**Background**

A rental firm supplies ventilation cleaners and hygiene inspectors with equipment. It needs a tracked air duct sampling robot: a crawler that is driven by live video, collects dust from a known area of the duct's floor, and brings it back to be weighed. Different people hire the units each week. They drive them into joints and bends, and send them back dirty.

**Goals**

- Take each sample from the standard 50 cm² circle, up to 1 g of light or caked dust. Nothing may be lost or added on the way to the scales.
- Show live pictures ahead, behind, and of the duct's walls and roof.
- Drive at 9 m/min or more, climb 30° slopes, and climb 30 mm steps in ducts at least 200 mm high.
- Work for eight hours on a charge, driving for a third of that time, and recharge overnight.
- Let the hirer change samples and batteries without tools. A technician must be able to wash everything that touches dust.

**Constraints**

- Smallest duct: 200 mm wide, 100 mm high. Access openings are 400 x 200 mm.
- Mass: 5 kg at most.
- Screw tips and seams up to 4 mm high stand on the duct's floor and must pass under the hull.
- The air is dry, with fine dust everywhere.
- Electrical system: 12 V nominal, 40 W rated.
- It must work without a cable, and also on the firm's 30 m tether. The tether has an M12 connector, carries 24 V and Ethernet, and drags with up to 10 N. The same 24 V supply charges the robot.
- One switch on the outside must cut all drives.
- Volume: 150 a year.
- This is a premium product. Reliability and quick turnaround between hires matter more than the lowest price, but cost still counts.

## Design

**What the duct and the hirer ask**

The 100 mm duct sets the height, and the 50 cm² circle sets the widest thing inside. A circle of that area is 79.8 mm across.

The worst steady drive load is a 30° slope with the tether. At the 5 kg limit that is 5 x 9.81 x sin 30° + 10 = 35 N, or 17 N per track. Turning on the spot comes next. With 204 mm of track on the ground, a 130 mm gauge, 4 kg and a friction of 0.7, each track must push about 0.7 x 39 x 204 / (4 x 130) = 11 N.

**Where the cup goes**

A cup ahead of the tracks is easy to reach. It adds at least its own 84 mm to a 320 mm robot, and 404 mm no longer goes flat through a 400 mm opening. The cup therefore sits in the hull, between the side frames.

That fixes the width. The cup takes 84 mm. Each side adds 1 mm of clearance, a 5 mm frame, a 7 mm gap, a 20 mm track, 1 mm of clearance and a 3 mm cover. The total is 158 mm. In a 200 mm duct the robot can stand about 9° askew before its corners touch.

**A nose that meets a 30 mm step**

One front wheel on the ground, as large as the sprocket (39 mm radius), would meet a 30 mm edge at 77° to the floor. I raise the idler to 54.5 mm and put a small roller behind it. The track between them is a 44° ramp, straight from about 5.5 to 34 mm above the floor. The camera fits between the two noses.

The track is natural rubber moulded round an aramid ply, which carries the pull and holds the pitch of 138 teeth. Lugs on its inner side run in grooves in the wheels. Four ball bearings a side roll on these lugs and keep the acetal rail 0.9 mm above the teeth. A jack screw moves the idler through 5 mm.

**Two motors in an 86 mm hull**

Motors on the sprocket axis would need 2 x 66 mm of length between frames 86 mm apart. I set them one above the other instead, with axes 26.5 mm apart for a 25 mm diameter. A 17:43 gear pair drives each sprocket.

| Axis | Needed | Given |
|---|---|---|
| Sprocket | 17 N x 34.5 mm = 0.59 N·m | 0.95 rated, 2 peak |
| Pan | below 0.01 N·m for 100 g, 10 mm off axis, plus friction | 0.15 |
| Tilt | 0.01 N·m, same case | 0.06 |
| Lift | 16 N of spring force | 30 N |
| Sweep | 3.3 N x 39.9 mm = 0.13 N·m at a friction of 1 | 0.14 |

The sprocket turns at 49 rpm, which gives 10.6 m/min. The hollow sprocket covers its bearing housing, so the middle of the track lies within the outer bearing's width and its pull stays off the gearbox.

The gear force does reach the gearbox. At rated torque it is 0.95 / 0.0172 / cos 20° = 59 N, against the 120 N that its bearings allow. At 2 N·m it is 124 N, which is too much, so the motors' current limit must be lowered to hold the sprocket to 1.9 N·m.

**Scraping, and keeping every grain**

Suction alone leaves caked dust behind. Two rubber scrapers turn in the cup, one for the inner half of the area and one for the outer. Each is the rear wall of its own suction nozzle. The fan's 0.8 L/s pass under 38.6 mm of lip, 1.2 mm high, at up to 17 m/s.

If the fan blew outside, the cup would draw in dust from around it. The air returns to the cup instead. Dust rises through the hollow spindle into a filter thimble, whose neck stops it from falling back. Thimble and neck are weighed together.

An M4 screw lowers the cup by up to 15 mm. It meets the floor after 10 mm, and two springs take up the other 5 mm and let it rock on a dented floor. With a 0.7 mm lead the thread's angle is 3.6°, so the screw holds without a brake.

**Seeing in a 100 mm duct**

The camera pans on a fork in a recess. The fork sweeps a radius of 31.5 mm, and the wall behind it is 38.5 mm from the axis. A slip ring makes the pan endless, so no cable winds up. The level head is 92 mm high. Tilted fully up it would reach about 106 mm, so the controller stops it at 35° in the lowest duct. A fixed second camera looks back.

**Eight hours from two bays**

Electronics, cameras and lamps take 5.6 W. Driving takes 6.7 W for a third of the time, and sampling 0.4 W on average. Together that is 8.2 W, or 66 Wh in eight hours. The 4.4 Ah pack alone holds 49 Wh and lasts six hours. A 2.8 Ah pack in the other bay brings the total to 80 Wh. It is shorter, because the filter cassette comes out through the same bay.

Each pack has its own fuse. The stop switch lies behind both.

**Making 150 a year**

At this number I avoid casting tools. Frames, deck, fenders, covers and camera shells are milled from 6061 and black anodised, with pocket corners that an ordinary end mill can follow. Wheels, housings and shafts are turned. The belly pan is bent from 1.5 mm 5052.

The cup has a curved air duct inside, so it is printed in resin. The tool bar and battery hoods are printed in PA12. Only the track needs a mould.

Gearmotors, servo, slip ring, fan, cameras, packs, bearings and network module are bought.

**Cables, assembly and washing**

The camera's lead runs through the hollow tilt pin, fork and pan spindle, then along the right wall of the cup's well. The cup's cable hangs in a loop that follows the lift.

Nose block, bulkheads, tail plate and lift go onto the left frame by dowels. The right frame follows with only two dowels, so it isn't forced. Next come fenders and deck, then the final drives. Each track slides on with its three wheels, followed by rail and hood. Camera, cup, belly pan, packs and covers close the robot.

To wash the cup, the technician draws the cassette, takes off the tool bar and belly pan, then undoes two screws and one plug. A new track takes longer, since cover, hood and rail must come off first.

**Check against the brief**

- Duct 200 x 100 mm: met, at 158 x 92 mm with the head level. At 35° of tilt the head reaches 99.4 mm, so only 0.6 mm remain. On a 4 mm seam it would hit the roof, so the controller must level the head for driving, and the driver may tilt it only where the robot stands clear of seams.
- Opening 400 x 200 mm: met, at 320 mm long.
- Mass: to be tested. The 4 kg are an estimate.
- 4 mm obstacles: met. The covers are lowest, at 5.3 mm.
- 50 cm² sample: area met. Scrapers that end at a radius of 39 mm would cover 47.8 cm² and leave the outer 0.9 mm to the air stream. The rim scraper therefore reaches 39.85 mm, with a square corner on the floor, and 49.9 cm² are scraped. Its soft end stands 0.05 mm off the foam gasket, but the bar has 0.2 mm of play on the spindle, so the two will touch. Whether that rubs crumbs off the gasket into the sample is to be tested.
- 1 g, with nothing lost: to be tested. Dust that clings in the spindle isn't weighed, so the spindle may need a liner that is. The thimble has room for about 4 cm³, so 1 g of dust lighter than 0.25 g/cm³ needs a longer one.
- Views: met ahead and behind. Beside the robot, in the lowest duct, the fenders hide the walls up to about 85 mm. They have to be filmed before the robot reaches them, with the camera panned 45° past the nose. The view of the roof in the lowest duct, at 35° of tilt, is to be tested.
- Speed: met, at 10.6 m/min on 12 V and 9.8 m/min on 11.1 V. Whether the packs still give the necessary 10.2 V after eight hours is to be tested.
- 30° slope: torque met, grip to be tested, but missed on the tether. It needs a friction of 0.58, or 0.87 with the tether, and I took 0.7 for turning. The tread needs a softer rubber that tests at 0.87 on dusty sheet, and may wear sooner. If none does, would the buyer accept such slopes without the tether only?
- 30 mm step: to be tested.
- Eight hours: 66 of 80 Wh by calculation, if driving takes the estimated 6.7 W. That must be measured; the packs allow 12 W.
- Overnight charge: met. 7.2 Ah at 2 A takes 3.6 h plus the taper.
- 12 V and 40 W: met. Driving takes 20 W for the tracks, 3 W for pan and tilt and 5.6 W for the rest; the robot stands still while it samples.
- Tether: M12 socket fitted; drag is included above. Radio range in metal ducts is to be tested.
- Fine dust: to be tested. The tilt and lift bearings have only metal shields, and need rubber lips.
- Tool-free changes: met by the layout. Stop switch: not shown on the tether, where the charger must feed in ahead of it.
- Washing: missed in part. The cup can be washed once its motor and fan are off, but the felt seals must be replaced. Washable rubber lips must take the felt's place. Their shape is still to be worked out, as the felt has only 2.5 mm beside the cup and 1.6 mm above the spindle's gear. The spindle's lip and the rim scraper's touch on the gasket add drag, and the sweep has only 0.01 N·m to spare, so its motor must be tested with both, and geared lower if it falls short. The hull isn't watertight, so a way to wash its outside is also needed.
- 150 a year: the processes suit it. Price: not costed. Reliability: a life test is still due.

Three weak spots remain. The strip of cover below each hatch is only 2.7 mm high, and must grow if a knock bends it. The camera stands 5.5 mm above the fenders and takes the first knock, so it needs a guard. The lift has no hand release, so the controller must raise the cup before the packs run flat. If the lift's motor fails the cup stays down, so a release must be added.

The model that follows still has the felt, the first tread and the shielded bearings, and has no camera guard or hand release for the lift. All of these hold up production.

design.py (build123d, millimetres) builds the pieces and their assembly, and ends with product, the parts list, where each made piece names the folder of its shop programs. Its other words: bodies: what moves as one, the first standing still; joins: how the copies of a body hold; joints: a tree, each at 0 in the pose drawn; after: joints that move first; holds_by: the pair that keeps a setting, or hand, or load; stops: copies that meet at the end of a range; couples: gears, screws, belts and cables; rolls: how it runs on the floor; springs: their two ends; cables: drawn only; order: each copy with the way it comes from, and how far; show: about six seconds of the product at work; comes_out: pulls right out; along: threaded on before the wire is fixed; yearly: how many are made in a year; spec: the ratings, loads, sizes and flows of such a product; drives: what moves each axis; tools: tool points with their payload. Part 1 of 4:

FILE: design.py
"""Tracked air duct sampling robot. The nose points to -x, the robot's left side to -y."""
import math

from build123d import *


LEFT, RIGHT = SIDES = (-1, 1)
FORE, AFT, UP, DOWN = (-1, 0, 0), (1, 0, 0), (0, 0, 1), (0, 0, -1)
PITCH = {1.6: 0.35, 2: 0.4, 2.5: 0.45, 3: 0.5, 4: 0.7, 12: 1}
CLEARANCE = {1.6: 1.8, 2: 2.2, 2.5: 2.9, 3: 3.4, 4: 4.5}
CAP_HEAD = {1.6: 3, 2: 3.8, 2.5: 4.5, 3: 5.5, 4: 7}  # ISO 4762
SUNK_HEAD = 2.24  # ISO 10642 head, in screw diameters
BUTTON_SEAT = (6, 1.8)  # counterbore for an ISO 7380 M3: across, deep
DRILL_POINT = 118
LEAD = 0.3  # lead-in chamfer
SLIP = 0.02  # play of a slip fit, off the shaft
RUN = 0.05  # play of a running fit, off the shaft
TIGHT = 0.01  # interference of a bearing's outer ring (N7)

# Ball bearings: bore, outside, width, shoulder of the inner ring
B698, B688, B685, B684, B6802 = (8, 19, 6, 11.5), (8, 16, 5, 10.6), (5, 11, 5, 6.9), (4, 9, 4, 5.6), (15, 24, 5, 17.9)
FLANGE_D, FLANGE_T = 12.5, 1  # of the F685
JOURNAL_15, JOURNAL_8, JOURNAL_5 = 15.005 / 2, 8.005 / 2, 5.005 / 2  # radii, k5
SEAT_8, SEAT_5 = 7.99 / 2, 4.99 / 2  # radii, g6, for what slips on
SEAT_688, SEAT_685, SEAT_698 = B688[1] - TIGHT, B685[1] - TIGHT, B698[1] + SLIP
DOWEL_D, DOWEL_L = 2, 8  # ISO 2338
DOWEL_TIGHT, DOWEL_FREE, DOWEL_SLOT = DOWEL_D - SLIP, DOWEL_D + SLIP, 0.6
TAPPING_PILOT, TAPPING_HOLE = 1.7, 2.4  # for a screw of 2.2 in resin

# Track: wheel centres (x, z), and the track's outside radius at each
DRIVE, NOSE, ROLLER = (107.5, 39), (-121, 54.5), (-96.5, 20)
DRIVE_R, NOSE_R, ROLLER_R = 39, 28, 20
TRACK_Y, TRACK_W = 65, 20
LUGS, LUG_TOP, LUG_H = 68, 7, 3
CORD, LAND, TOOTH_TIP, RIB_TIP = 4.5, 5.4, 6.7, 8.7  # depths under the tread
TOOTH_BASE, TOOTH_TOP, RIB_W, GROOVE_W, GROOVE = 2.8, 2, 4, 5, 9.2
CORD_W, CORD_T, TRACK_TEETH = 16, 0.6, 138  # the ply that carries the pull and keeps the teeth's pitch

# Hull
FRAME_Y, FRAME_T = 43, 5
FRAME_OUT = FRAME_Y + FRAME_T
COVER_Y, COVER_T = 76, 3
HALF_W = COVER_Y + COVER_T
FRONT_X, TAIL_X = -139, 141
FLOOR_Z, SEAM_Z, TAIL_Z, TONGUE_Z = 10.5, 66.5, 25.5, 74
FRAME_NOSE_R = 23.5
SEAM = 0.3

# Side cover: corners (x, z, radius), panels and screws
COVER_EDGE = [(-103.3, 5.3, 12), (141.2, 5.3, 33.7), (141.2, 63, 12), (124, 78.6, 28), (-130, 84.4, 30), (-143.8, 76, 7), (-143.8, 45.8, 22)]
PANEL_RIM, PANEL_DEPTH, PANEL_R, PANEL_ENDS = 6.2, 0.6, 2.2, (-83, 76)
ISLANDS = [(NOSE, 9.5), (ROLLER, 4.7), (DRIVE, 14.5)]
SPACERS = [(-90.5, 70), (-115.7, 27.5), (73.5, 65)]
SMALL_SCREW = (73.5, 12)
SCREW_PADS = [10, 7, 8, 9]
SPACER_D, SPACER_NECK = 6, (4.6, 6)  # the track's guide lugs pass over the neck

# Hatch
HATCH_X, HATCH_L, HATCH_Z0, HATCH_Z1, HATCH_R, HATCH_GAP = -4, 144, 8, 69, 4, 0.4
HINGE_Y, HINGE_Z = COVER_Y + COVER_T / 2, 12.5
PIN_D, PIN_L = 1.5, 10
PIN_XS = (HATCH_X - HATCH_L / 2 - 4.6, HATCH_X + HATCH_L / 2 - 7.3)
NOTCH_X, NOTCH_L, NOTCH_DEPTH = 38.5, 20, 2.2
CATCH_X, CATCH_Z = 67.5, 63
HATCH_OPEN, HEEL_Z = 101, 16.5  # the open hatch lies on the floor, before its heel meets the rail

# Fenders and deck
FENDER_Y, FENDER_Z, FENDER_CREASES, FENDER_ENDS = 35.5, 86.5, (-122, 80), (82.3, 82.7)
FENDER_UNDER = [(TAIL_X, SEAM_Z), (133, 71), *[(x, z + SEAM, r) for x, z, r in COVER_EDGE[3:5]], (FRONT_X, 79.3)]
FENDER_SLOPE = math.degrees(math.atan2(FENDER_Z - FENDER_ENDS[1], TAIL_X - FENDER_CREASES[1]))
POCKET_XS, POCKET_Y0, POCKET_Y1 = [(-115.5, -49.5), (-37, 73.5), (87.5, 135)], 41.5, 72.5
POCKET_STEP, POCKET_DEPTH, POCKET_R = [(-101, 50), (-91, POCKET_Y0)], 1.2, 1.6
FENDER_EDGE, FENDER_TAIL_R, BLEND_R = 0.5, 1.5, 8
RECESS = [(-103, FRAME_Y), (-93, FENDER_Y), (-88, FENDER_Y), (-79.5, 25)]
DECK_Y, DECK_Z, DECK_CREASES, DECK_ENDS = 35.3, 80, (-25, 84), (73.8, 77.5)
DECK_RIB_Y, DECK_CEILING, DECK_STEP_X = 32.2, 77.5, -32
DECK_RELIEF = 0.3  # the ribs stand clear of the tail plate's shoulders, so that the deck bears on its tongue alone
DECK_SEAL_X, DECK_SEAL_H, DECK_SEAL_T = -78, 5, 2  # foam strips between the deck and the fenders
PLATE_X, PLATE_L, PLATE_W, PLATE_T = 31, 68, 30, 0.5

# Cross members
BLOCK_X0, BLOCK_X1, BLOCK_Z, RECESS_Z = -138.5, -68, 29, 50.5
CHIN_X, KICK_X, BELLY_T, BELLY_Y, BELLY_WINGS = -106.5, 116, 1.5, 42.8, (-100, 110)
WING_Y = FRAME_OUT - SEAM  # the pan's wings lie under the frames, and stand clear of the rails
BELLY_EDGE = 0.4  # chamfer on the pan's two ends, which lie open to the hand
WALL_T, TAIL_T = 6, 8
FRONT_WALL_X, REAR_WALL_X, TAIL_WALL_X = BLOCK_X1 - WALL_T / 2, 22, TAIL_X - TAIL_T / 2
FRONT_WALL_TOP = BLOCK_Z - SEAM  # the front bulkhead stands clear of the nose block, as each has its own dowels
BLOCK_SCREWS = [(-124, 45), (-85, 36), (-83, 59)]
FRONT_WALL_SCREWS = [(FRONT_WALL_X, 15), (FRONT_WALL_X, FRONT_WALL_TOP - 3)]
REAR_WALL_SCREWS = [(REAR_WALL_X, 24), (REAR_WALL_X, 50)]
TAIL_SCREWS = [(TAIL_WALL_X, 33), (TAIL_WALL_X, 50)]
BLOCK_DOWELS, FRONT_WALL_DOWELS = [(-120, 36), (-73, 48)], [(FRONT_WALL_X, 20.5)]
REAR_WALL_DOWELS, TAIL_DOWELS = [(REAR_WALL_X, 30.5), (REAR_WALL_X, 63)], [(TAIL_WALL_X, 41.5), (TAIL_WALL_X, 63.5)]
FENDER_SCREWS = [(x, 71) for x in (-60, 5, 60, 115)]
DECK_SCREW, DECK_SCREW_Z, DECK_TAIL_SCREWS = (-77.5, 31), 60.5, [(0, 70), (22, 70)]
BELLY_SCREW_Y, CHIN_SCREW_Z = 28, 35
WAY_Y, WAY_W, WAY_H, FRONT_WAY, BATTERY_WAY = 27, 14, 5, (31, 20), (56, 42)
CLIP_XS, CLIP_SHELF = (-50, -18), 62.5
RAMP_SEAL, WIPER_D, WIPER_T, WIPER_FLAT, WIPER_BED = 3, 96, 2, 44.5, 48  # foam strips on the belly pan's ramps, and the felt ring round the cup

# Final drive
DRIVE_MODULE, PINION_TEETH, GEAR_TEETH, STAGGER = 0.8, 17, 43, 33.5
DRIVE_CENTRES = DRIVE_MODULE * (PINION_TEETH + GEAR_TEETH) / 2
MOTOR_X = DRIVE[0] - DRIVE_CENTRES * math.cos(math.radians(STAGGER))
MOTOR_Z = {s: DRIVE[1] - s * DRIVE_CENTRES * math.sin(math.radians(STAGGER)) for s in SIDES}
MOTOR_Y, MOTOR_D, MOTOR_L, MOTOR_HOLES, MOTOR_SHAFT = 34, 25, 66, 17, 4  # 25 mm gearmotor: two M3 holes 17 apart, 4 mm D-shaft
MOTOR_BOSS = 7.1  # bore for the motor's boss of 7
BRACKET_T, BRACKET_FOOT, BRACKET_HOLES, BRACKET_DOWELS = 2.5, (-23.5, -12), [(-18, -4), (-18, 4)], [(-18, 9.5), (-18, -9.5)]
PINION_W, PINION_L, PINION_HUB, GEAR_Y, GEAR_W, GEAR_L = 5.5, 6.7, 5.6, 37, 5, 10
PINION_Y, SHAFT_ROOM = GEAR_Y, (7.4, 4)
HOUSING_Y, HOUSING_L, HOUSING_PILOT, HOUSING_D, HOUSING_PCD, HOUSING_FLANGE = 47, 20, 37, 53, 45, 3.5
END_FLOAT, SLEEVE_D, SLEEVE_BORE = 0.1, 11, 8.1  # the sleeve between the inner rings is longer than the housing's shoulder
SPROCKET_Y, SPROCKET_W, SPROCKET_WEB, SPROCKET_PCD = 56, 18, 3, 17
SPROCKET_MODULE, SPROCKET_TEETH, SPROCKET_SHIFT = 1.5, 46, -1.6  # the track's cord runs on the pitch circle, above the tips
SHAFT_L = SPROCKET_Y + SPROCKET_W - SPROCKET_WEB - GEAR_Y
FLAT, GEAR_FLAT = 0.5, 1  # depth of the flat on a small shaft, and on the drive shaft
BACKLASH = 0.06

# Idlers, tensioner, road wheels in their rail, and bay
WHEEL_W, WHEEL_PLAY, AXLE_FOOT_D = 14, 0.3, 12
WHEEL_Y = TRACK_Y - WHEEL_W / 2
AXLE_L = WHEEL_Y + WHEEL_W + WHEEL_PLAY - FRAME_OUT
TENSION = (-1.5, 3.5)
JACK_X, JACK_Y, JACK_L, JACK_BLOCK, JACK_HOLES = -90, 52, 30, (6, 17, 8), 11
RAIL_X0, RAIL_X1, RAIL_Z0, RAIL_Z1 = -80, 78, 7.6, 19.5
RAIL_SCREWS = [(x, 15.2) for x in (-36, 4, 44)]
RAIL_GRIP, RAIL_GROOVE = 15, RIB_TIP + 1.5
ROAD_WHEELS = [(x, RIB_TIP + B684[1] / 2) for x in (-56, -16, 24, 64)]  # ball bearings that roll on the track's guide lugs
ROAD_PIN, ROAD_PIN_SEAT, ROAD_POCKET = (4, 20), 3.97, 12  # ISO 2338 m6, tight in rail and ring, and pressed in from the frame's side
ANVIL_WAY = 6  # a hollow anvil passes the rail's outer cheek, and backs the inner ring in the middle of its pocket
HOOD_WALL, HOOD_Z, HOOD_LUG, HOOD_SCREW_Z, HOOD_BLOCK = 2, 69.5, 3.5, 40, 63.3
HOOD_SCREWS = [(HATCH_X + s * CATCH_X, HOOD_SCREW_Z) for s in SIDES]
PACK_L, PACK_T, PACK_H, PACK_END = {LEFT: 70, RIGHT: 106}, 24.5, 47, 41  # three pouch cells of 8 x 45 x 62 or 98, and their protection board
PAD_T = 1
LATCH_T, LATCH_W, BARB = 2.5, 10, 1.1
XT30, XT30_NOSE, XT30_GRIP, XT30_PINS = (15.2, 5.2, 9.4), (13.6, 3.8, 5.4), 9, (-4.6, 0.4, 5)  # XT30 (2+2): socket, and the plug's nose and grip
XT30_Y = FRAME_Y - 2

# Camera
PAN_X, TILT_Z = -118, 81.5
HEAD_X0, HEAD_SEAM, HEAD_X1 = FRONT_X - PAN_X, -7, 8.5  # from the tilt axis
HEAD_W, HEAD_R, HEAD_EDGE = 40, 7, 0.6
HEAD_H, LENS_Z, HEAD_BROW_Z, HEAD_CHIN_Z = 28, -3.5, -15, -21.5
HEAD_ROOM, HEAD_SCREWS = (28, 24), (34, 22.4)
WINDOW, LAMP_BOARD, LAMP_DEPTH, LAMP_Y, CAMERA_HOLES = (28, 12, 1), (27, 22, 1), 7, 9.5, 17
SERVO, SERVO_TOP, SERVO_HOLES, SERVO_LUG = (7, 16.6, 20), 4.2, 24, (7, 4, 1)  # 6 g wing servo; its flat lugs: place under the top, width, thickness
SERVO_MIDDLE = SERVO_TOP - SERVO[2] / 2
SERVO_ROOM, LOOP_ROOM = (-20, 8.5), (-14, 4.6)  # from z to z
SPLINE_D, SPLINE_ROOT, SPLINE_TEETH, PIN_BORE = 3.9, 3.4, 15, 3.5  # the 15-tooth spline of micro servos
ARM_Y, ARM_T, ARM_W, CAP_T = 20.5, 8, 16, 2
ARM_HUB, ARM_BORE, ARM_WAY, ARM_HOLES = 4.5, 7, 5, 9.4
CAP_SCREWS = [(0, 5.2), (5.2, -12)]
YOKE_Z, YOKE_T, YOKE_WAY, WAY_DEPTH = 51, 5.5, 3.2, 3
HEAD_PLUG, HEAD_PLUG_Y = (8, 9, 2.8), 13  # the camera's plug lies in the yoke, and passes the yoke's bore
ARM_H = TILT_Z - YOKE_Z - YOKE_T
FINE_MODULE, FINE_HUB, FINE_L, SPUR_TEETH = 0.5, 3.5, 7, 26  # the gears on the small motors
PAN_PINION_TEETH, PAN_GEAR_TEETH = 18, 54
PAN_CENTRES = FINE_MODULE * (PAN_PINION_TEETH + PAN_GEAR_TEETH) / 2
PAN_PLATE_Z, PAN_PLATE_T, PAN_PLATE_X, PAN_PLATE_W, PAN_ROOM = 32.5, 6, (-10, 27), 44, 6
PAN_SCREWS = [(x, s * 18) for x in (-4, 21) for s in SIDES]
PAN_TOP = PAN_PLATE_Z + PAN_PLATE_T
PAN_MOTOR_Z, PAN_MOTOR_GRIP, PAN_BOSS, SPINDLE_BORE = 37.5, 1.4, 2, 4
RING_MAGNET, SENSOR_R, SENSOR_D, SENSOR_L, SENSOR_ANGLES = (23, 18, 1.5), 12, 3, 6, (-45, 45)  # the sensors stand under the ring's outer edge, where its axial field peaks
SLIP_RING, SLIP_STUB, STRAP_T = (5.9, 13), (3, 4), 1  # capsule and stub: across, long
N20, N20_HOLES, N20_THREAD, N20_SHAFT, N20_SHAFT_L = (10, 12, 24), 9, 2.1, 3, 10  # 12 mm gearmotor: two M1.6 holes 9 apart, 3 mm D-shaft
N20_TAGS, N20_ENCODER = 2, 10  # what stands on its rear end

# Sampler. Its places are taken from the cup's axis
CUP_X, CUP_BORE, CUP_D = -24, 79.8, 84  # the bore is the standard sampling face of 50 cm2
GASKET_Z, GASKET_T, ROOF_Z, ROOF_T, RIM_Z = 10, 4, 23, 2, 28  # the rim stays in the wiper to the end of the lift
DOME_R, DOME_Z, HEAD_BEARING_Z, SNAP_RING = 14.5, 47, 35, (25, 21.5, 1.2)
SWEEP_TEETH, SWEEP_Z, NOSE_D, FELT_D, FELT_T = 40, (41, 45), 11, 16, 2
SWEEP_CENTRES = FINE_MODULE * (SPUR_TEETH + SWEEP_TEETH) / 2
MOTOR_PLATE_T, MOTOR_PLATE_SCREWS = 1.5, [(10, 11), (-7, 26)]
DUCT_D, DUCT_Z, ELBOW_Y, SPIGOT_Y, SPIGOT_D, INLET_SEAL_T = 8.5, 53.5, -5, -12, 12, 2.5
TUBE_X, TUBE_Z, TUBE_D, TUBE_BORE, TUBE_ENDS = -26.5, 49, 32, 28, (-40.5, 34)
FAN_Y, FAN_D, FAN_L, FAN_BORE, FAN_SEAL_T = 5.5, 27.6, 20, 23, 2
RETURN_AT, RETURN_PORT, CAP_EAR = (-19, 28), (11, 5), (18.5, 45)  # the ear: radius, angle
PLUG_D, FLANGE, CASSETTE_RING, CAP_RING = 27.7, (31, 1.5), (24, 2.5), (25, 1.5)
CASSETTE_GROOVE, CAP_GROOVE = (24, 3.3), (25.7, 2)  # root, width: they squeeze their rings by 0.5 and 0.35, which is 20 and 23 %
RIB_ANGLES, RIB_HALF, LOCK_TURN, FINGER_ARC = (90, 210, 330), 6, 30, 22  # the cassette's bayonet, in degrees
LOCK_R, LOCK_Z, LOCK_T, LOCK_PLAY = 12.4, 10, 2.5, 0.2
THIMBLE, NECK_FLANGE, NECK_SEAT, NECK_L = (20, 18, 24), (22, 1), 5, 12
PULL_TAB, CASSETTE_WINDOW, WINDOW_DROP = (18, 3, 28), 33, 8
FOAM_SQUEEZE, FELT_SQUEEZE = 0.3, 0.2
SPINDLE_Z, SPINDLE_D, DRIVE_PIN_Z, DRIVE_PIN_L = 21, 14.9, 23.5, 5
SOCKET_Z, SOCKET_BORE, SOCKET_OUT, DRIVE_PIN_R = (17, 26), 15.3, 21, 9.3
BAYONET_TURN, BAYONET_NOTCH, BAYONET_SLOT = 45, 3.5, 19  # the bar is pushed up by the notch's depth before it turns; the slots' width in degrees
BAR_Z, BAR_TOP, BAR_R, BAR_W = 11.5, 18.5, 39.2, 6
BLADE_Z, BLADE_H, SCRAPER_T = 9, 6, 1.5  # the blades meet the duct 1 before the gasket does
INNER_BLADE, RIM_BLADE = (-1, 28), (27, 39.85)  # from r to r: each sweeps half of the face, and they nearly balance the bar; the rim blade ends 0.05 off the gasket
LIP_Z, THROAT = BLADE_Z + 1.2, (2.1, 3.7)  # 0.8 L/s pass under the two nozzles' lips at 17 m/s
TOOL_FLOAT, TOOL_SPRING = 4, (17.4, 0.7, 2, 19.5)  # outside, wire, coils, free length: 2.4 to 3.3 N on the blades
INDEX_R, INDEX_Y, INDEX_Z = 24, -0.5, 24  # a magnet in the bar passes a Hall switch in the roof once a turn

# Lift
LIFT_X, LIFT, FLOAT, LIFT_LEAD, OVERRUN = -2, 15, 5, 0.7, 1
ROD_Y, ROD_D, ROD_Z, ROD_SEAT = 20, 5, 27, 7
CARRIAGE_Z, CARRIAGE, CARRIAGE_ARM, BUSH_D, BUSH_L, BUSH_RISE = 47, (12, 79, 5.5), 9, 8, 18, 6
CUP_PIN_Y, CUP_PIN_D, HANGER_HOLE, SEAT_Z, HANGER_T = (CARRIAGE[1] - CARRIAGE_ARM) / 2, 4.9, 5.5, 36, 2.5  # the cup rocks on its two pins
HANGER_ENDS, HANGER_W, POST_X, POST_L = (-5, 13), 9, 8.5, 7
CUP_PLUG, CUP_PLUG_AT = (8, 9, 2.8), (-37, 26.5)  # on the rear bulkhead, where a hand reaches it from below
SPRING_D, SPRING_WIRE, SPRING_COILS, SPRING_FREE = 7, 0.6, 5, 15
BRIDGE_Z, BRIDGE_W, BRIDGE_T, TOWER_W, TOWER_Z, LEDGE_W, BRIDGE_WEB, COLLAR_T = 55, 15, 7, 51, 67, 18, 2.4, 2
LIFT_CENTRES, BUFFER_D, BUFFER_T, LIFT_NUT_T = FINE_MODULE * SPUR_TEETH, 7, 1.5, 2
BRIDGE_SCREWS = [(LIFT_X, BRIDGE_Z + BRIDGE_T / 2)]
BRIDGE_DOWELS = [(LIFT_X + s * 5, BRIDGE_Z + BRIDGE_T / 2) for s in SIDES]
LIMIT_Y, LIMIT_BOARD, LIMIT_HOLES = 13, (24, 30, 1.6), 17

# Electrics
MAIN_BOARD, MAIN_HOLES, MAIN_Z, MAIN_GAP = (80, 48, 1.6), (73, 41), 37, 4
MAIN_X = REAR_WALL_X + WALL_T / 2 + MAIN_GAP
NETWORK_X, NETWORK_Z, NETWORK, NETWORK_HOLES = 66, 72, 38, 34
SOCKET, SOCKET_D, SOCKET_L = (-24, 65), 20, 30
ANTENNA, ANTENNA_X, ANTENNA_D, ANTENNA_TOP = (37.5, 58), 3.2, 6, 84
SWITCH, REAR_CAMERA = (-26, 43), (4, 48)
PLUGS = {"network": (-24.5, 20), "lift": (-9, 20), "cup": (8, 20), "left motor": (25, 20), "right motor": (-24.5, -20), "rear lamp": (-13, -20),
         "head": (-3, -20), "limit": (8, -20), "pan": (22, -20), "battery": (34, 10), "switch": (34, -1.2), "tail": (34, -10.8), "short battery": (-36, -10.8)}  # the main board's sockets


def at(point, way=UP, x=None):
    """A place whose z axis points along way."""
    return Plane(origin=point, z_dir=way, x_dir=x or ((0, 1, 0) if abs(way[0]) > 0.5 else (1, 0, 0))).location


def side_at(s, xz, y, facing=1, turn=0):
    """A place on side s, y from the middle, whose z axis points outward (facing 1) or inward (-1)."""
    return at((xz[0], s * y, xz[1]), (0, s * facing, 0), (math.cos(math.radians(turn)), 0, math.sin(math.radians(turn))))


def side_plane(y):
    """The side view (x, z) at y."""
    return Plane.XZ.offset(-y)


def shape(corners):
    """A sketch from its corners; a third number rounds that corner."""
    with BuildSketch() as sketch:
        Polygon(*[c[:2] for c in corners], align=None)
        for x, y, r in (c for c in corners if len(c) > 2):
            fillet(sketch.vertices().sort_by_distance((x, y, 0))[0], r)
    face = sketch.face()
    return face if face.normal_at().Z > 0 else -face


def chamfered(corners):
    """Corners (r, z) of a turned piece; a third number chamfers that corner."""
    points = []
    for before, corner, after in zip(corners[-1:] + corners[:-1], corners, corners[1:] + corners[:1]):
        here = Vector(*corner[:2])
        cuts = [here + (Vector(*other[:2]) - here).normalized() * corner[2] for other in (before, after)] if len(corner) > 2 else [here]
        points += [(p.X, p.Y) for p in cuts]
    return points


def half_section(corners):
    """The sketch that is revolved about z."""
    return Plane.XZ * shape(chamfered(corners))


def cut(places, corners):
    """Cuts the hole whose wall runs through corners (r, z) at each place."""
    with Locations(*places):
        add(Solid.revolve(half_section([(0, corners[0][1]), *corners, *[(0, corners[-1][1])][:corners[-1][0] > 0]]), 360, Axis.Z), mode=Mode.SUBTRACT)


def sector(r0, r1, z0, z1, start, end):
    """A piece of a ring, between two angles about z."""
    return Rot(0, 0, start) * Solid.revolve(half_section([(r0, z0), (r1, z0), (r1, z1), (r0, z1)]), end - start, Axis.Z)


def drill_point(d, depth):
    return [(d / 2, -depth), (0, -depth - d / 2 / math.tan(math.radians(DRILL_POINT / 2)))]


def bore(places, d, depth, lead=0):
    cut(places, [*([(d / 2 + lead, 0), (d / 2, -lead)] if lead else [(d / 2, 0)]), (d / 2, -depth)])


def tapped(places, m, depth):
    """A blind thread, drilled two pitches deeper."""
    core = m - PITCH[m]
    cut(places, [(m / 2, 0), (m / 2, -depth), (core / 2, -depth), *drill_point(core, depth + 2 * PITCH[m])])


def blind(places, d, depth):
    cut(places, [(d / 2, 0), *drill_point(d, depth)])


def countersunk(places, m, depth):
    head, hole = SUNK_HEAD * m / 2, CLEARANCE[m] / 2
    cut(places, [(head, 0), (hole, hole - head), (hole, -depth)])


def counterbored(places, m, d, sunk, depth):
    cut(places, [(d / 2, 0), (d / 2, -sunk), (CLEARANCE[m] / 2, -sunk), (CLEARANCE[m] / 2, -depth)])


def polar(r, degrees):
    return r * math.cos(math.radians(degrees)), r * math.sin(math.radians(degrees))


def grid(size):
    return [(a * size[0] / 2, b * size[1] / 2) for a in SIDES for b in SIDES]


def tooth_gaps(module, teeth, backlash, shift):
    """The gaps between involute teeth of 20 degrees; a tooth stands on +x."""
    pitch = module * teeth / 2
    base, root, tip = pitch * math.cos(math.radians(20)), pitch + (shift - 1.25) * module, pitch + (shift + 1.3) * module
    involute = lambda r: math.tan(a := math.acos(min(base / r, 1))) - a
    half = lambda r: math.degrees((module * (math.pi / 2 - 2 * shift * math.tan(math.radians(20))) + backlash) / (2 * pitch) - involute(pitch) + involute(r))
    start = max(base, root)
    flank = lambda s: [polar(r, s * half(r)) for r in (start, (start + tip) / 2, tip)]
    foot = lambda s: polar(root, s * half(root))
    with BuildSketch() as gap:
        with BuildLine():
            for s in SIDES:
                ThreePointArc(*flank(s))
                if base > root:
                    Line(foot(s), flank(s)[0])
            Line(foot(-1), foot(1))
            Line(flank(-1)[2], flank(1)[2])
        make_face()
    return [Rot(0, 0, (k + 0.5) * 360 / teeth) * gap.face() for k in range(teeth)]


def hob(module, teeth, backlash, z0, z1, shift=0):
    extrude([Pos(0, 0, z0) * gap for gap in tooth_gaps(module, teeth, backlash, shift)], z1 - z0, dir=UP, mode=Mode.SUBTRACT)


def tip_radius(module, teeth):
    return module * (teeth + 2) / 2


# ---------------------------------------------------------------- hull

def frame_edge():
    """The side frame: round at the nose, and close under the fender."""
    ramp = Vector(*NOSE) + Vector(*polar(FRAME_NOSE_R, 225))
    with BuildSketch() as sketch:
        add(shape([*FENDER_UNDER, (FRONT_X, NOSE[1]), (ramp.X, ramp.Y), (ramp.X + ramp.Y - FLOOR_Z, FLOOR_Z, 10), (TAIL_X - TAIL_Z + FLOOR_Z + 2, FLOOR_Z, 10), (TAIL_X, TAIL_Z - 2, 4)]))
        with Locations(NOSE):
            Circle(FRAME_NOSE_R)
    return sketch.face()


def on_bracket(s, holes):
    return [(MOTOR_X + x, MOTOR_Z[s] + z) for x, z in holes]


CROSS_SCREWS = BLOCK_SCREWS + FRONT_WALL_SCREWS + REAR_WALL_SCREWS + TAIL_SCREWS + BRIDGE_SCREWS
# The left frame places every cross member. The right frame is placed by one dowel at each end of the hull, and its screws have play
DOWEL_PAIRS = {LEFT: [BLOCK_DOWELS, FRONT_WALL_DOWELS, REAR_WALL_DOWELS, TAIL_DOWELS, BRIDGE_DOWELS], RIGHT: [[BLOCK_DOWELS[0], TAIL_DOWELS[0]]]}
CROSS_DOWELS = {s: [p for pair in DOWEL_PAIRS[s] for p in pair] for s in SIDES}
HOUSING_HOLES = [polar(HOUSING_PCD / 2, 90 * k) for k in range(4)]
HOUSING_SCREWS = [(DRIVE[0] + x, DRIVE[1] + z) for x, z in HOUSING_HOLES]
JACK_SCREWS = [(JACK_X, NOSE[1] + s * JACK_HOLES / 2) for s in SIDES]


def dowel_seats(s, pair):
    """A round hole for the first dowel, and for the second a slot along their line; both have a lead-in."""
    bore([side_at(s, pair[0], FRAME_Y, -1)], DOWEL_FREE, FRAME_T, LEAD)
    for x, z in pair[1:]:
        place = Plane(side_at(s, (x, z), FRAME_Y, turn=math.degrees(math.atan2(z - pair[0][1], x - pair[0][0]))))
        for width, depth, taper in ((DOWEL_FREE, FRAME_T, 0), (DOWEL_FREE + 2 * LEAD, LEAD, 45)):
            with BuildSketch(place) as slot:
                SlotCenterToCenter(DOWEL_SLOT, width)
            extrude(slot.sketch, depth, taper=taper, mode=Mode.SUBTRACT)


def wiper_bed(place, depth):
    """Room for the wiper's edge in a wall of the sampler well, open below."""
    with BuildSketch(Plane(place)) as bed:
        RectangleRounded(WIPER_BED, 2 * (WIPER_T + 0.2), 2.1)
    extrude(bed.sketch, depth + 0.2, mode=Mode.SUBTRACT)


def make_frame(s):
    outside = lambda spots: [side_at(s, p, FRAME_OUT) for p in spots]
    inside = lambda spots: [side_at(s, p, FRAME_Y, -1) for p in spots]
    with BuildPart() as frame:
        with BuildSketch(side_plane(s * FRAME_Y)):
            add(frame_edge())
            with Locations((NOSE[0] + sum(TENSION) / 2, NOSE[1])):
                SlotCenterToCenter(TENSION[1] - TENSION[0], CLEARANCE[4], mode=Mode.SUBTRACT)
        extrude(amount=FRAME_T, dir=(0, s, 0))
        bore(outside([DRIVE]), HOUSING_PILOT, FRAME_T, LEAD)
        bore(inside([(MOTOR_X, MOTOR_Z[s])]), *SHAFT_ROOM)
        for pair in [*DOWEL_PAIRS[s], on_bracket(s, BRACKET_DOWELS)]:
            dowel_seats(s, pair)
        wiper_bed(side_at(s, (CUP_X, FLOOR_Z), FRAME_Y), WIPER_FLAT - FRAME_Y)
        if s == LEFT:  # the cassette comes out through this window, and its tab sinks in it with the cup
            with BuildSketch(side_plane(-FRAME_Y)):
                with Locations((CUP_X + TUBE_X, TUBE_Z - WINDOW_DROP / 2)):
                    SlotCenterToCenter(WINDOW_DROP, CASSETTE_WINDOW, rotation=90)
            extrude(amount=FRAME_T, mode=Mode.SUBTRACT)
        with BuildSketch(side_plane(s * FRAME_Y)):  # seat of the battery's XT30 socket
            with Locations(BATTERY_WAY):
                SlotOverall(XT30[0] + 0.3, XT30[1] + 0.3, rotation=90)
        extrude(amount=FRAME_T, dir=(0, s, 0), mode=Mode.SUBTRACT)
        counterbored(outside(CROSS_SCREWS + on_bracket(s, BRACKET_HOLES)), 3, *BUTTON_SEAT, FRAME_T)
        countersunk(outside(FENDER_SCREWS), 3, FRAME_T)
        bore(outside(HOUSING_SCREWS + HOOD_SCREWS + RAIL_SCREWS), 3, FRAME_T)
        bore(outside(JACK_SCREWS), 2.5, FRAME_T)
        countersunk(inside(SPACERS), 2.5, FRAME_T)
        countersunk(inside([ROLLER]), 4, FRAME_T)
    return frame.part


def make_left_frame():
    return make_frame(LEFT)


def make_right_frame():
    return make_frame(RIGHT)


def cover_panels():
    """The two shallow panels, with a pad round each screw and an island over each wheel."""
    with BuildSketch() as sketch:
        add(shape(COVER_EDGE))
        offset(amount=-PANEL_RIM)
        with Locations((sum(PANEL_ENDS) / 2, 0)):
            Rectangle(PANEL_ENDS[1] - PANEL_ENDS[0], 200, mode=Mode.SUBTRACT)
        for spot, r in zip([*SPACERS, SMALL_SCREW], SCREW_PADS):
            with Locations(spot):
                Circle(r, mode=Mode.SUBTRACT)
    panels = [Face(f.outer_wire().offset_2d(-PANEL_R).offset_2d(PANEL_R)) for f in sketch.faces() if f.area > 100]
    return [f - [Pos(spot) * Face(Wire.make_circle(r)) for spot, r in ISLANDS] for f in panels]


def make_cover(s):
    x0, x1 = HATCH_X - HATCH_L / 2, HATCH_X + HATCH_L / 2
    with BuildPart() as cover:
        with BuildSketch(side_plane(s * COVER_Y)):
            add(shape(COVER_EDGE))
            add(shape([(x0 - 2, HATCH_Z0, 0.8), (x1, HATCH_Z0, 0.8), (x1, HATCH_Z1, HATCH_R), (x0, HATCH_Z1, HATCH_R), (x0, HINGE_Z + 1.2), (x0 - 2, HINGE_Z + 1.2, 0.8)]), mode=Mode.SUBTRACT)
        extrude(amount=COVER_T, dir=(0, s, 0))
        for panel in cover_panels():
            extrude(side_plane(s * HALF_W) * panel, PANEL_DEPTH, dir=(0, -s, 0), mode=Mode.SUBTRACT)
        with BuildSketch(side_plane(s * COVER_Y)):  # beds of the hinge pins
            with Locations(*[(x + PIN_L / 2, HINGE_Z) for x in PIN_XS]):
                SlotOverall(PIN_L + 1.4, PIN_D + 0.1)
        extrude(amount=(COVER_T + PIN_D) / 2, dir=(0, s, 0), mode=Mode.SUBTRACT)
        counterbored([side_at(s, p, HALF_W) for p in SPACERS], 2.5, 5.3, 1.6, COVER_T)
        countersunk([side_at(s, SMALL_SCREW, HALF_W)], 2, COVER_T)
    return cover.part


def make_left_cover():
    return make_cover(LEFT)


def make_right_cover():
    return make_cover(RIGHT)


def make_hatch():
    """The hinge is the x axis, and the outside looks to +y."""
    half, z0, z1 = HATCH_L / 2 - HATCH_GAP, HATCH_Z0 + HATCH_GAP - HINGE_Z, HATCH_Z1 - HATCH_GAP - HINGE_Z
    notch = lambda x: [(x + NOTCH_L / 2, z1, 4), (x + NOTCH_L / 4, z1 - NOTCH_DEPTH, 8), (x - NOTCH_L / 4, z1 - NOTCH_DEPTH, 8), (x - NOTCH_L / 2, z1, 4)]
    with BuildPart() as hatch:
        with BuildSketch(Plane.XZ):
            add(shape([(-half, z0, 0.5), (half, z0, 0.5), (half, z1, HATCH_R - HATCH_GAP), *notch(NOTCH_X), *notch(-NOTCH_X), (-half, z1, HATCH_R - HATCH_GAP)]))
        extrude(amount=COVER_T / 2, both=True)
        bore([at((s * CATCH_X, -COVER_T / 2, CATCH_Z - HINGE_Z), (0, -1, 0)) for s in SIDES], 5.1, 2)
        cut([at((s * half, 0, 0), (s, 0, 0)) for s in SIDES], [(0.8, 0), *drill_point(1.6, 7.3)])
    return hatch.part


def fender_tail():
    """The plane of the fender's sloping tail."""
    return Plane((FENDER_CREASES[1], 0, FENDER_Z)).rotated((0, FENDER_SLOPE, 0))


def fender_facet():
    """The rib's end toward the camera, in plan: a facet that blends into the rib's inner face."""
    return [(RECESS[0][0], FRAME_Y - 0.8), (*RECESS[1], BLEND_R), RECESS[2]]


def make_fender(s):
    top = [(FRONT_X, FENDER_ENDS[0]), *[(x, FENDER_Z) for x in FENDER_CREASES], (TAIL_X, FENDER_ENDS[1])]
    pocket = lambda corners: shape([(x, s * y, *(r or [POCKET_R])) for x, y, *r in corners])
    box = lambda x0, x1: [(x0, POCKET_Y0), (x1, POCKET_Y0), (x1, POCKET_Y1), (x0, POCKET_Y1)]
    with BuildPart() as fender:
        extrude(side_plane(s * FRAME_Y) * shape([*top, (*FENDER_UNDER[0], FENDER_TAIL_R), *FENDER_UNDER[1:]]), HALF_W - FRAME_Y, dir=(0, s, 0))
        outer = fender.faces().sort_by(Axis.Y)[-1 if s == RIGHT else 0].edges()
        chamfer([outer.sort_by_distance(((a[0] + b[0]) / 2, s * HALF_W, (a[1] + b[1]) / 2))[0] for a, b in zip(top, top[1:])], FENDER_EDGE)
        rib = [(RECESS[0][0], SEAM_Z), (RECESS[0][0], FENDER_Z), *top[2:], (TAIL_X, SEAM_Z)]
        extrude(side_plane(s * FENDER_Y) * shape(rib), FRAME_Y - FENDER_Y, dir=(0, s, 0))
        facet = [*fender_facet(), (RECESS[2][0], FENDER_Y - 1), (RECESS[0][0], FENDER_Y - 1)]
        extrude(shape([(x, s * y, *r) for x, y, *r in facet]), FENDER_Z, dir=UP, mode=Mode.SUBTRACT)
        front = [(POCKET_XS[0][0], POCKET_STEP[0][1]), *[(*p, BLEND_R) for p in POCKET_STEP], *box(*POCKET_XS[0])[1:]]
        for corners in (front, box(*POCKET_XS[1])):
            extrude(Plane.XY.offset(FENDER_Z) * pocket(corners), POCKET_DEPTH, dir=DOWN, mode=Mode.SUBTRACT)
        extrude(fender_tail() * pocket(box(*[x - FENDER_CREASES[1] for x in POCKET_XS[2]])), POCKET_DEPTH, dir=-fender_tail().z_dir, mode=Mode.SUBTRACT)
        bore([side_at(s, p, FRAME_Y) for p in FENDER_SCREWS], 3, FRAME_Y - FENDER_Y)
    return fender.part


def make_left_fender():
    return make_fender(LEFT)


def make_right_fender():
    return make_fender(RIGHT)


def recess_edge():
    """The camera's recess in plan: faceted, so that the fork can pan."""
    half = [(FRONT_X - 10, FRAME_Y + 5), (RECESS[0][0], FRAME_Y + 5), *fender_facet()[:2], (*RECESS[2], 4.5), (*RECESS[3], 4.5)]
    return shape(half + [(c[0], -c[1], *c[2:]) for c in half[::-1]])


def room(x0, x1, half, r=4.5):
    return shape([(x0, -half, r), (x1, -half, r), (x1, half, r), (x0, half, r)])


DECK_X0, DECK_SEAL_Y = RECESS[2][0] + 1.5, FENDER_Y - DECK_SEAL_T * (1 - FOAM_SQUEEZE)


def make_deck():
    with BuildPart() as deck:
        with BuildSketch(Plane.XZ):
            Polygon((DECK_X0, SEAM_Z), (TAIL_X, SEAM_Z), (TAIL_X, DECK_ENDS[1]), *[(x, DECK_Z) for x in DECK_CREASES[::-1]], (DECK_X0, DECK_ENDS[0]), align=None)
        extrude(amount=DECK_Y, both=True)
        extrude(recess_edge(), DECK_Z, dir=UP, mode=Mode.SUBTRACT)
        # Pockets underneath
        wall0, wall1, lug = REAR_WALL_X - WALL_T / 2, REAR_WALL_X + WALL_T / 2, TAIL_X - TAIL_T
        for x0, x1, ceiling in ((BLOCK_X1, wall0, 73), (DECK_STEP_X, wall0, DECK_CEILING), (wall1, TAIL_X + 10, TONGUE_Z), (wall1, 95, DECK_CEILING)):
            extrude(room(x0, x1, DECK_RIB_Y), ceiling, dir=UP, mode=Mode.SUBTRACT)
        with Locations((TAIL_X, 0, SEAM_Z)):
            Box(TAIL_T + 1, 2 * DECK_Y, DECK_RELIEF, align=(Align.MAX, Align.CENTER, Align.MIN), mode=Mode.SUBTRACT)
        with BuildSketch(Plane.XY.offset(SEAM_Z)):
            with Locations(*[(lug - 4, y) for y, z in DECK_TAIL_SCREWS]):
                RectangleRounded(8, 8, 1)
        extrude(amount=TONGUE_Z - SEAM_Z)
        for s in SIDES:  # rebates for the seals
            extrude(Pos(0, s * (DECK_SEAL_Y + 5)) * room(DECK_SEAL_X - 2.2, TAIL_X + 10, 5, 2.2), SEAM_Z + DECK_SEAL_H, dir=UP, mode=Mode.SUBTRACT)
        bosses = [(NETWORK_X + x, y, NETWORK_Z) for x, y in grid((NETWORK_HOLES, NETWORK_HOLES))]
        with Locations(*bosses):
            Cylinder(2.5, DECK_CEILING - NETWORK_Z, align=(Align.CENTER, Align.CENTER, Align.MIN))
        tapped([at(p, DOWN) for p in bosses], 2, 4.2)
        tapped([at((DECK_SCREW[0], s * DECK_SCREW[1], SEAM_Z), DOWN) for s in SIDES], 3, 5)
        tapped([at((lug, y, z), AFT) for y, z in DECK_TAIL_SCREWS], 2.5, 5)
    return deck.part


def make_deck_seal():
    with BuildPart() as seal:
        with BuildSketch():
            Rectangle(TAIL_X - DECK_SEAL_X, DECK_SEAL_H, align=(Align.MIN, Align.MIN))
        extrude(amount=DECK_SEAL_T)
    return seal.part


def make_nameplate():
    with BuildPart() as plate:
        with BuildSketch():
            RectangleRounded(PLATE_L, PLATE_W, 1.5)
        extrude(amount=PLATE_T)
    return plate.part


def chin(z):
    """Where the belly pan's ramp of 45 degrees lies at height z."""
    return CHIN_X - (z - FLOOR_Z)


CHIN_WAY = (-math.sqrt(0.5), 0, -math.sqrt(0.5))


def side_fixings(screws, dowels, origin=(0, 0)):
    """Both ends of a cross member: the dowels place it, and the screws hold it."""
    end = lambda s, p: side_at(s, (p[0] - origin[0], p[1] - origin[1]), FRAME_Y)
    tapped([end(s, p) for s in SIDES for p in screws], 3, 6)
    blind([end(s, p) for s in SIDES for p in dowels if p in CROSS_DOWELS[s]], DOWEL_TIGHT, DOWEL_L / 2 + 1)


def pan_plate_edge(play=0):
    return room(PAN_PLATE_X[0] - play, PAN_PLATE_X[1] + play, PAN_PLATE_W / 2 + play, 4.5 + play)


def make_nose_block():
    with BuildPart() as block:
        with BuildSketch(Plane.XZ):
            Polygon((chin(BLOCK_Z), BLOCK_Z), (BLOCK_X1, BLOCK_Z), (BLOCK_X1, SEAM_Z), (BLOCK_X0, SEAM_Z), (BLOCK_X0, FLOOR_Z + CHIN_X - BLOCK_X0), align=None)
        extrude(amount=FRAME_Y, both=True)
        extrude(Plane.XY.offset(RECESS_Z) * recess_edge(), SEAM_Z, dir=UP, mode=Mode.SUBTRACT)
        # The pan drive's seat and gear room, and three lightening pockets
        extrude(Pos(PAN_X, 0) * pan_plate_edge(0.05), PAN_TOP, dir=UP, mode=Mode.SUBTRACT)
        bore([at((PAN_X, 0, BLOCK_Z), DOWN)], 30, PAN_TOP + PAN_ROOM - BLOCK_Z)
        bore([at((PAN_X + PAN_CENTRES, 0, PAN_TOP), DOWN)], 17, PAN_ROOM + 4)
        with BuildSketch():
            with Locations(*[(-102, s * 32.5) for s in SIDES]):
                RectangleRounded(26, 14, 4.5)
        extrude(amount=RECESS_Z - 3, mode=Mode.SUBTRACT)
        extrude(room(-87.5, -76, 24), RECESS_Z - 3, dir=UP, mode=Mode.SUBTRACT)
        bore([at((PAN_X, 0, PAN_TOP + PAN_ROOM), DOWN)], SEAT_688, B688[2], LEAD)
        bore([at((PAN_X, 0, RECESS_Z))], 13, RECESS_Z - PAN_TOP)
        tapped([at((PAN_X + x, y, PAN_TOP), DOWN) for x, y in PAN_SCREWS], 2.5, 7)
        counterbored([at((DECK_SCREW[0], s * DECK_SCREW[1], BLOCK_Z), DOWN) for s in SIDES], 3, 6.2, DECK_SCREW_Z - BLOCK_Z, SEAM_Z - BLOCK_Z)
        tapped([at((chin(CHIN_SCREW_Z), s * BELLY_SCREW_Y, CHIN_SCREW_Z), CHIN_WAY) for s in SIDES], 3, 5.5)
        side_fixings(BLOCK_SCREWS, BLOCK_DOWELS)
    return block.part


def belly_threads(x, z):
    tapped([at((x, s * BELLY_SCREW_Y, z), DOWN) for s in SIDES], 3, 5.5)


def make_front_bulkhead():
    with BuildPart() as wall:
        with BuildSketch(Plane.YZ.offset(FRONT_WALL_X)):
            with Locations((0, (FLOOR_Z + FRONT_WALL_TOP) / 2)):
                Rectangle(2 * FRAME_Y, FRONT_WALL_TOP - FLOOR_Z)
            with Locations((FRONT_WAY[0], BLOCK_Z)):
                SlotOverall(2 * (BLOCK_Z - FRONT_WAY[1]), 7, rotation=90, mode=Mode.SUBTRACT)
        extrude(amount=WALL_T / 2, both=True)
        side_fixings(FRONT_WALL_SCREWS, FRONT_WALL_DOWELS)
        belly_threads(FRONT_WALL_X, FLOOR_Z)
    return wall.part


MAIN_SCREWS = [(y, MAIN_Z + z) for y, z in grid(MAIN_HOLES)]


def make_rear_bulkhead():
    with BuildPart() as wall:
        with BuildSketch(Plane.YZ.offset(REAR_WALL_X)):
            with Locations((0, (FLOOR_Z + SEAM_Z) / 2)):
                Rectangle(2 * FRAME_Y, SEAM_Z - FLOOR_Z)
            with Locations(*[(s * WAY_Y, SEAM_Z) for s in SIDES]):
                RectangleRounded(WAY_W, 2 * WAY_H, 3.2, mode=Mode.SUBTRACT)
        extrude(amount=WALL_T / 2, both=True)
        bore([at((REAR_WALL_X + WALL_T / 2, y, z), AFT) for y, z in MAIN_SCREWS], 2.5, WALL_T)
        wiper_bed(at((REAR_WALL_X - WALL_T / 2, 0, FLOOR_Z), AFT), CUP_X + WIPER_FLAT - REAR_WALL_X + WALL_T / 2)
        side_fixings(REAR_WALL_SCREWS, REAR_WALL_DOWELS)
        belly_threads(REAR_WALL_X, FLOOR_Z)
    return wall.part


def make_cable_grommet():
    """It fills a notch of the rear bulkhead; the deck squeezes it shut on the cables, and keeps dust from the boards."""
    squeeze = 0.6
    half = WAY_W / 2 + squeeze
    with BuildPart() as grommet:
        with BuildSketch():
            add(shape([(-half, -WAY_H - squeeze, 3.2 + squeeze), (half, -WAY_H - squeeze, 3.2 + squeeze), (half, squeeze), (-half, squeeze)]))
            with Locations((0, -WAY_H / 2)):
                SlotOverall(WAY_W - 3, 2.2, mode=Mode.SUBTRACT)
            with Locations((0, 0)):  # the cables are laid in through this slit
                Rectangle(0.4, WAY_H, mode=Mode.SUBTRACT)
        extrude(amount=WALL_T)
    return grommet.part

def camera_port(seat, depth):
    """Lens and lamp openings from the lamp board's seat to the window, depth further along the seat's z."""
    with Locations(seat * Pos(0, 0, depth)):
        add(Solid.extrude(shape([(x, y, 2.1) for x, y in rectangle(WINDOW[0] + 0.4, WINDOW[1] + 0.4)]), (0, 0, -WINDOW[2])), mode=Mode.SUBTRACT)
    with Locations(*[seat * Pos(s * LAMP_Y, 0) for s in SIDES]):
        add(Solid.extrude(shape([(x, y, 2.1) for x, y in rectangle(6, 10.4)]), (0, 0, depth)), mode=Mode.SUBTRACT)
    bore([seat * Rot(180, 0, 0)], 9, depth)
    tapped([seat * Pos(0, s * CAMERA_HOLES / 2) * Rot(180, 0, 0) for s in SIDES], 2, 3.8)


def rectangle(w, h):
    return [(-w / 2, -h / 2), (w / 2, -h / 2), (w / 2, h / 2), (-w / 2, h / 2)]


REAR_SEAT = at((TAIL_X - TAIL_T, *REAR_CAMERA), AFT)


def make_tail_plate():
    half = [(FRAME_Y, TAIL_Z), (FRAME_Y, SEAM_Z), (DECK_RIB_Y - RUN, SEAM_Z), (DECK_RIB_Y - RUN, TONGUE_Z)]
    with BuildPart() as plate:
        extrude(Plane.YZ.offset(TAIL_X) * shape(half + [(-y, z) for y, z in half[::-1]]), TAIL_T, dir=FORE)
        camera_port(REAR_SEAT, TAIL_T)
        bore([at((TAIL_X, *p), AFT) for p in (SOCKET, SWITCH)], 12, TAIL_T)  # M12 x 1
        bore([at((TAIL_X, *ANTENNA), AFT)], 6.5, TAIL_T)  # SMA panel hole
        countersunk([at((TAIL_X, *p), AFT) for p in DECK_TAIL_SCREWS], 2.5, TAIL_T)
        side_fixings(TAIL_SCREWS, TAIL_DOWELS)
        belly_threads(TAIL_WALL_X, TAIL_Z)
    return plate.part


BELLY_LINE = [(BLOCK_X0 + 0.5, FLOOR_Z + CHIN_X - BLOCK_X0 - 0.5), (CHIN_X, FLOOR_Z), (KICK_X, FLOOR_Z), (KICK_X + TAIL_Z - FLOOR_Z, TAIL_Z), (TAIL_X, TAIL_Z)]
BELLY_OPENING = CUP_D + 1


def belly_screws():
    under = lambda x, z: [at((x, s * BELLY_SCREW_Y, z - BELLY_T), DOWN) for s in SIDES]
    on_chin = [at((chin(CHIN_SCREW_Z), s * BELLY_SCREW_Y, CHIN_SCREW_Z), CHIN_WAY) * Pos(0, 0, BELLY_T) for s in SIDES]
    return on_chin + under(FRONT_WALL_X, FLOOR_Z) + under(REAR_WALL_X, FLOOR_Z) + under(TAIL_WALL_X, TAIL_Z)


def make_belly_pan():
    a, b, c, d, e = BELLY_LINE
    t, mitre, slant = BELLY_T, BELLY_T * math.tan(math.radians(22.5)), BELLY_T * math.sqrt(0.5)
    inner = [a, (*b, t), (*c, t), (*d, 2 * t), e]
    outer = [(a[0] - slant, a[1] - slant), (b[0] - mitre, b[1] - t, 2 * t), (c[0] + mitre, c[1] - t, 2 * t), (d[0] + mitre, d[1] - t, t), (e[0], e[1] - t)]
    with BuildPart() as pan:
        extrude(Plane.XZ * shape(inner + outer[::-1]), BELLY_Y, both=True)
        chamfer([pan.edges().sort_by_distance((x, 0, z))[0] for x, z in (outer[0], outer[-1])], BELLY_EDGE)
        extrude(Plane.XY.offset(FLOOR_Z) * room(*BELLY_WINGS, WING_Y, 2), t, dir=DOWN)
        bore([at((CUP_X, 0, FLOOR_Z))], BELLY_OPENING, t)
        bore(belly_screws(), CLEARANCE[3], t)
    return pan.part


def make_cup_wiper():
    """It lies on the belly pan, and closes the gap round the cup."""
    front = BLOCK_X1 - CUP_X + 0.2
    with BuildPart() as wiper:
        with BuildSketch():
            Circle(WIPER_D / 2)
            with Locations((front, 0)):
                Rectangle(WIPER_FLAT - front, 2 * WIPER_FLAT, align=(Align.MIN, Align.CENTER), mode=Mode.INTERSECT)
            Circle(CUP_D / 2 - WIPER_T * FELT_SQUEEZE / 2, mode=Mode.SUBTRACT)
        extrude(amount=WIPER_T)
    return wiper.part


def ramp_seal(start, bend, top):
    """A strip on the frame, which the belly pan squeezes where its ramp runs between the frames."""
    way, squeeze = math.copysign(1, bend - start), RAMP_SEAL * FOAM_SQUEEZE
    edge = lambda h: [(start, FLOOR_Z + h), (bend - way * h * math.tan(math.radians(22.5)), FLOOR_Z + h), (bend + way * (top - FLOOR_Z - h * math.sqrt(2)), top)]
    with BuildPart() as seal:
        extrude(shape(edge(-squeeze) + edge(RAMP_SEAL - squeeze)[::-1]), RAMP_SEAL, dir=UP)
    return seal.part


def make_chin_seal():
    return ramp_seal(BELLY_WINGS[0] + 3, CHIN_X, BLOCK_Z)


def make_kick_seal():
    return ramp_seal(BELLY_WINGS[1] - 3, KICK_X, TAIL_Z + 1)


# ---------------------------------------------------------------- tracks

WHEELS = [(DRIVE, DRIVE_R), (NOSE, NOSE_R), (ROLLER, ROLLER_R)]


def track_line(depth):
    """The loop at that depth under the tread, from the sprocket's rear point up and forward."""
    ways = [math.degrees(math.atan2(b[1] - a[1], b[0] - a[0]) - math.acos((ra - rb) / math.dist(a, b))) % 360 for (a, ra), (b, rb) in zip(WHEELS, WHEELS[1:] + WHEELS[:1])]
    edges = []
    for (centre, r), start, end in zip(WHEELS + WHEELS[:1], [0, *ways], [*ways, 360]):
        points = [Vector(*centre) + Vector(*polar(r - depth, a)) for a in (start, (start + end) / 2, end)]
        edges += [Edge.make_line(edges[-1] @ 1, points[0])] if edges else []
        edges.append(Edge.make_three_point_arc(*points))
    return edges


def along_track(count, phase):
    """Even places on the cord line, y pointing outward, each with the stretch of the tread there."""
    edges = track_line(CORD)
    step = sum(e.length for e in edges) / count
    for k in range(count):
        run = (k + phase) * step
        for edge in edges:
            if run <= edge.length:
                break
            run -= edge.length
        way = edge % (run / edge.length)
        stretch = 1 + CORD / edge.radius if edge.geom_type == GeomType.CIRCLE else 1
        yield Location(edge @ (run / edge.length), (0, 0, math.degrees(math.atan2(way.Y, way.X)) + 180)), step * stretch


def loop(depth):
    return Face(Wire(track_line(depth)))


def make_track_cord():
    """An endless ply. The rubber strikes through it, and 0.6 of cover keep the sprocket's tips off it."""
    with BuildPart() as cord:
        with BuildSketch(Plane.XZ):
            add(loop(CORD - CORD_T / 2))
            add(loop(CORD + CORD_T / 2), mode=Mode.SUBTRACT)
        extrude(amount=CORD_W / 2, both=True)
    return cord.part


def make_track():
    wedge = lambda wide, y0, narrow, y1: shape([(-wide / 2, y0), (wide / 2, y0), (narrow / 2, y1), (-narrow / 2, y1)])
    flank = [(TOOTH_BASE / 2, 0), (TOOTH_BASE / 2, CORD - LAND - 0.5), (TOOTH_TOP / 2, CORD - TOOTH_TIP)]
    tooth = shape(flank + [(-x, y) for x, y in flank[::-1]])
    with BuildPart() as track:
        with BuildSketch(side_plane(TRACK_W / 2)):
            add(loop(0))
            add(loop(LAND), mode=Mode.SUBTRACT)
            add([spot * wedge(step - LUG_TOP + 0.2, CORD + 0.3, 1.6, CORD - LUG_H) for spot, step in along_track(LUGS, 0.95)], mode=Mode.SUBTRACT)
            add([spot * tooth for spot, step in along_track(TRACK_TEETH, 0.5)])
        extrude(amount=TRACK_W)
        with BuildSketch(side_plane(RIB_W / 2)):  # the guide rib is a row of lugs, one on each tooth, so that bending doesn't stretch it
            add([spot * wedge(TOOTH_BASE, 0, TOOTH_BASE, CORD - RIB_TIP) for spot, step in along_track(TRACK_TEETH, 0.5)])
        extrude(amount=RIB_W)
        with BuildSketch(side_plane(RIB_W / 2)):  # the cord lies on noses of the mould's core, between the lugs, where no wheel touches
            add([spot * wedge(1, 0, 1, CORD - LAND - 0.3) for spot, step in along_track(TRACK_TEETH // 3, 0)])
        extrude(amount=RIB_W, mode=Mode.SUBTRACT)
        add(make_track_cord(), mode=Mode.SUBTRACT)
    return track.part


def rim(r, groove_r, middle, width):
    """A wheel's rim with the groove for the track's rib."""
    return [(r, 0, 0.5), (r, middle - GROOVE_W / 2), (groove_r, middle - GROOVE_W / 2), (groove_r, middle + GROOVE_W / 2), (r, middle + GROOVE_W / 2), (r, width, 0.5)]


SPROCKET = [*rim(DRIVE_R - LAND, DRIVE_R - GROOVE, TRACK_Y - SPROCKET_Y, SPROCKET_W), (4, SPROCKET_W), (4, SPROCKET_W - SPROCKET_WEB, LEAD), (27.5, SPROCKET_W - SPROCKET_WEB), (27.5, 0, 0.5)]
SPROCKET_HOLES = [polar(SPROCKET_PCD / 2, 120 * k) for k in range(3)]


def make_sprocket():
    with BuildPart() as sprocket:
        revolve(half_section(SPROCKET), Axis.Z)
        hob(SPROCKET_MODULE, SPROCKET_TEETH, 0, 0, SPROCKET_W, SPROCKET_SHIFT)
        countersunk([at((x, y, SPROCKET_W)) for x, y in SPROCKET_HOLES], 3, SPROCKET_WEB)
    return sprocket.part


def twin_seats(bearing, seat, length, deeper=0):
    """A bore with a bearing seat at each end, from the far end back; the near seat may be deeper than its ring."""
    r, shoulder, w = seat / 2, bearing[1] / 2 - 1.2, bearing[2]
    return [(r, length, LEAD), (r, length - w), (shoulder, length - w), (shoulder, w + deeper), (r, w + deeper), (r, 0, LEAD)]


PILOT_L = FRAME_OUT - HOUSING_Y
HOUSING = [(HOUSING_PILOT / 2 - SLIP, 0, LEAD), (HOUSING_PILOT / 2 - SLIP, PILOT_L), (HOUSING_D / 2, PILOT_L), (HOUSING_D / 2, PILOT_L + HOUSING_FLANGE, LEAD),
           (12.5, PILOT_L + HOUSING_FLANGE), (12.5, HOUSING_L, LEAD), *twin_seats(B698, SEAT_698, HOUSING_L, END_FLOAT)]


def make_bearing_housing():
    """The bearings are pressed onto the shaft by their inner rings; their outer rings slide into these seats and are bonded there, unloaded."""
    with BuildPart() as housing:
        revolve(half_section(HOUSING), Axis.Z)
        countersunk([at((x, y, PILOT_L + HOUSING_FLANGE)) for x, y in HOUSING_HOLES], 3, HOUSING_FLANGE)
    return housing.part


SLEEVE_L = HOUSING_L - 2 * B698[2]
SLEEVE = [(SLEEVE_D / 2, 0, LEAD), (SLEEVE_D / 2, SLEEVE_L, LEAD), (SLEEVE_BORE / 2, SLEEVE_L, LEAD), (SLEEVE_BORE / 2, 0, LEAD)]


def make_bearing_sleeve():
    with BuildPart() as sleeve:
        revolve(half_section(SLEEVE), Axis.Z)
    return sleeve.part


JOURNAL_L = HOUSING_Y + HOUSING_L - GEAR_Y
SHAFT = [(0, 0), (SEAT_8, 0, 0.5), (SEAT_8, GEAR_L - 0.5), (JOURNAL_8, GEAR_L), (JOURNAL_8, JOURNAL_L), (5.5, JOURNAL_L), (5.5, JOURNAL_L + 1), (12, JOURNAL_L + 1), (12, SHAFT_L, LEAD),
         (4 - SLIP / 2, SHAFT_L), (4 - SLIP / 2, SHAFT_L + 2.5, LEAD), (0, SHAFT_L + 2.5)]


def flat(r, z0, z1, depth=FLAT):
    """A shaft's flat, toward +x."""
    with Locations((r - depth, 0, z0)):
        Box(2 * depth, 2 * r, z1 - z0, align=(Align.MIN, Align.CENTER, Align.MIN), mode=Mode.SUBTRACT)


def d_bore(shaft, depth, length):
    """The bore for a shaft with a flat: the flat carries the torque, and the set screw only keeps the place."""
    with BuildSketch() as section:
        Circle((shaft + SLIP) / 2)
        with Locations((shaft / 2 - depth + SLIP, 0)):
            Rectangle(shaft, shaft, align=(Align.MIN, Align.CENTER), mode=Mode.SUBTRACT)
    extrude(section.face(), length, dir=UP, mode=Mode.SUBTRACT)


def set_screw_hole(m, r, z):
    bore([at((r, 0, z), AFT)], m, r)


def make_drive_shaft():
    with BuildPart() as shaft:
        revolve(half_section(SHAFT), Axis.Z)
        flat(4, 0, GEAR_L, GEAR_FLAT)
        bore([at((x, y, SHAFT_L)) for x, y in SPROCKET_HOLES], 3, SHAFT_L - JOURNAL_L - 1)
    return shaft.part
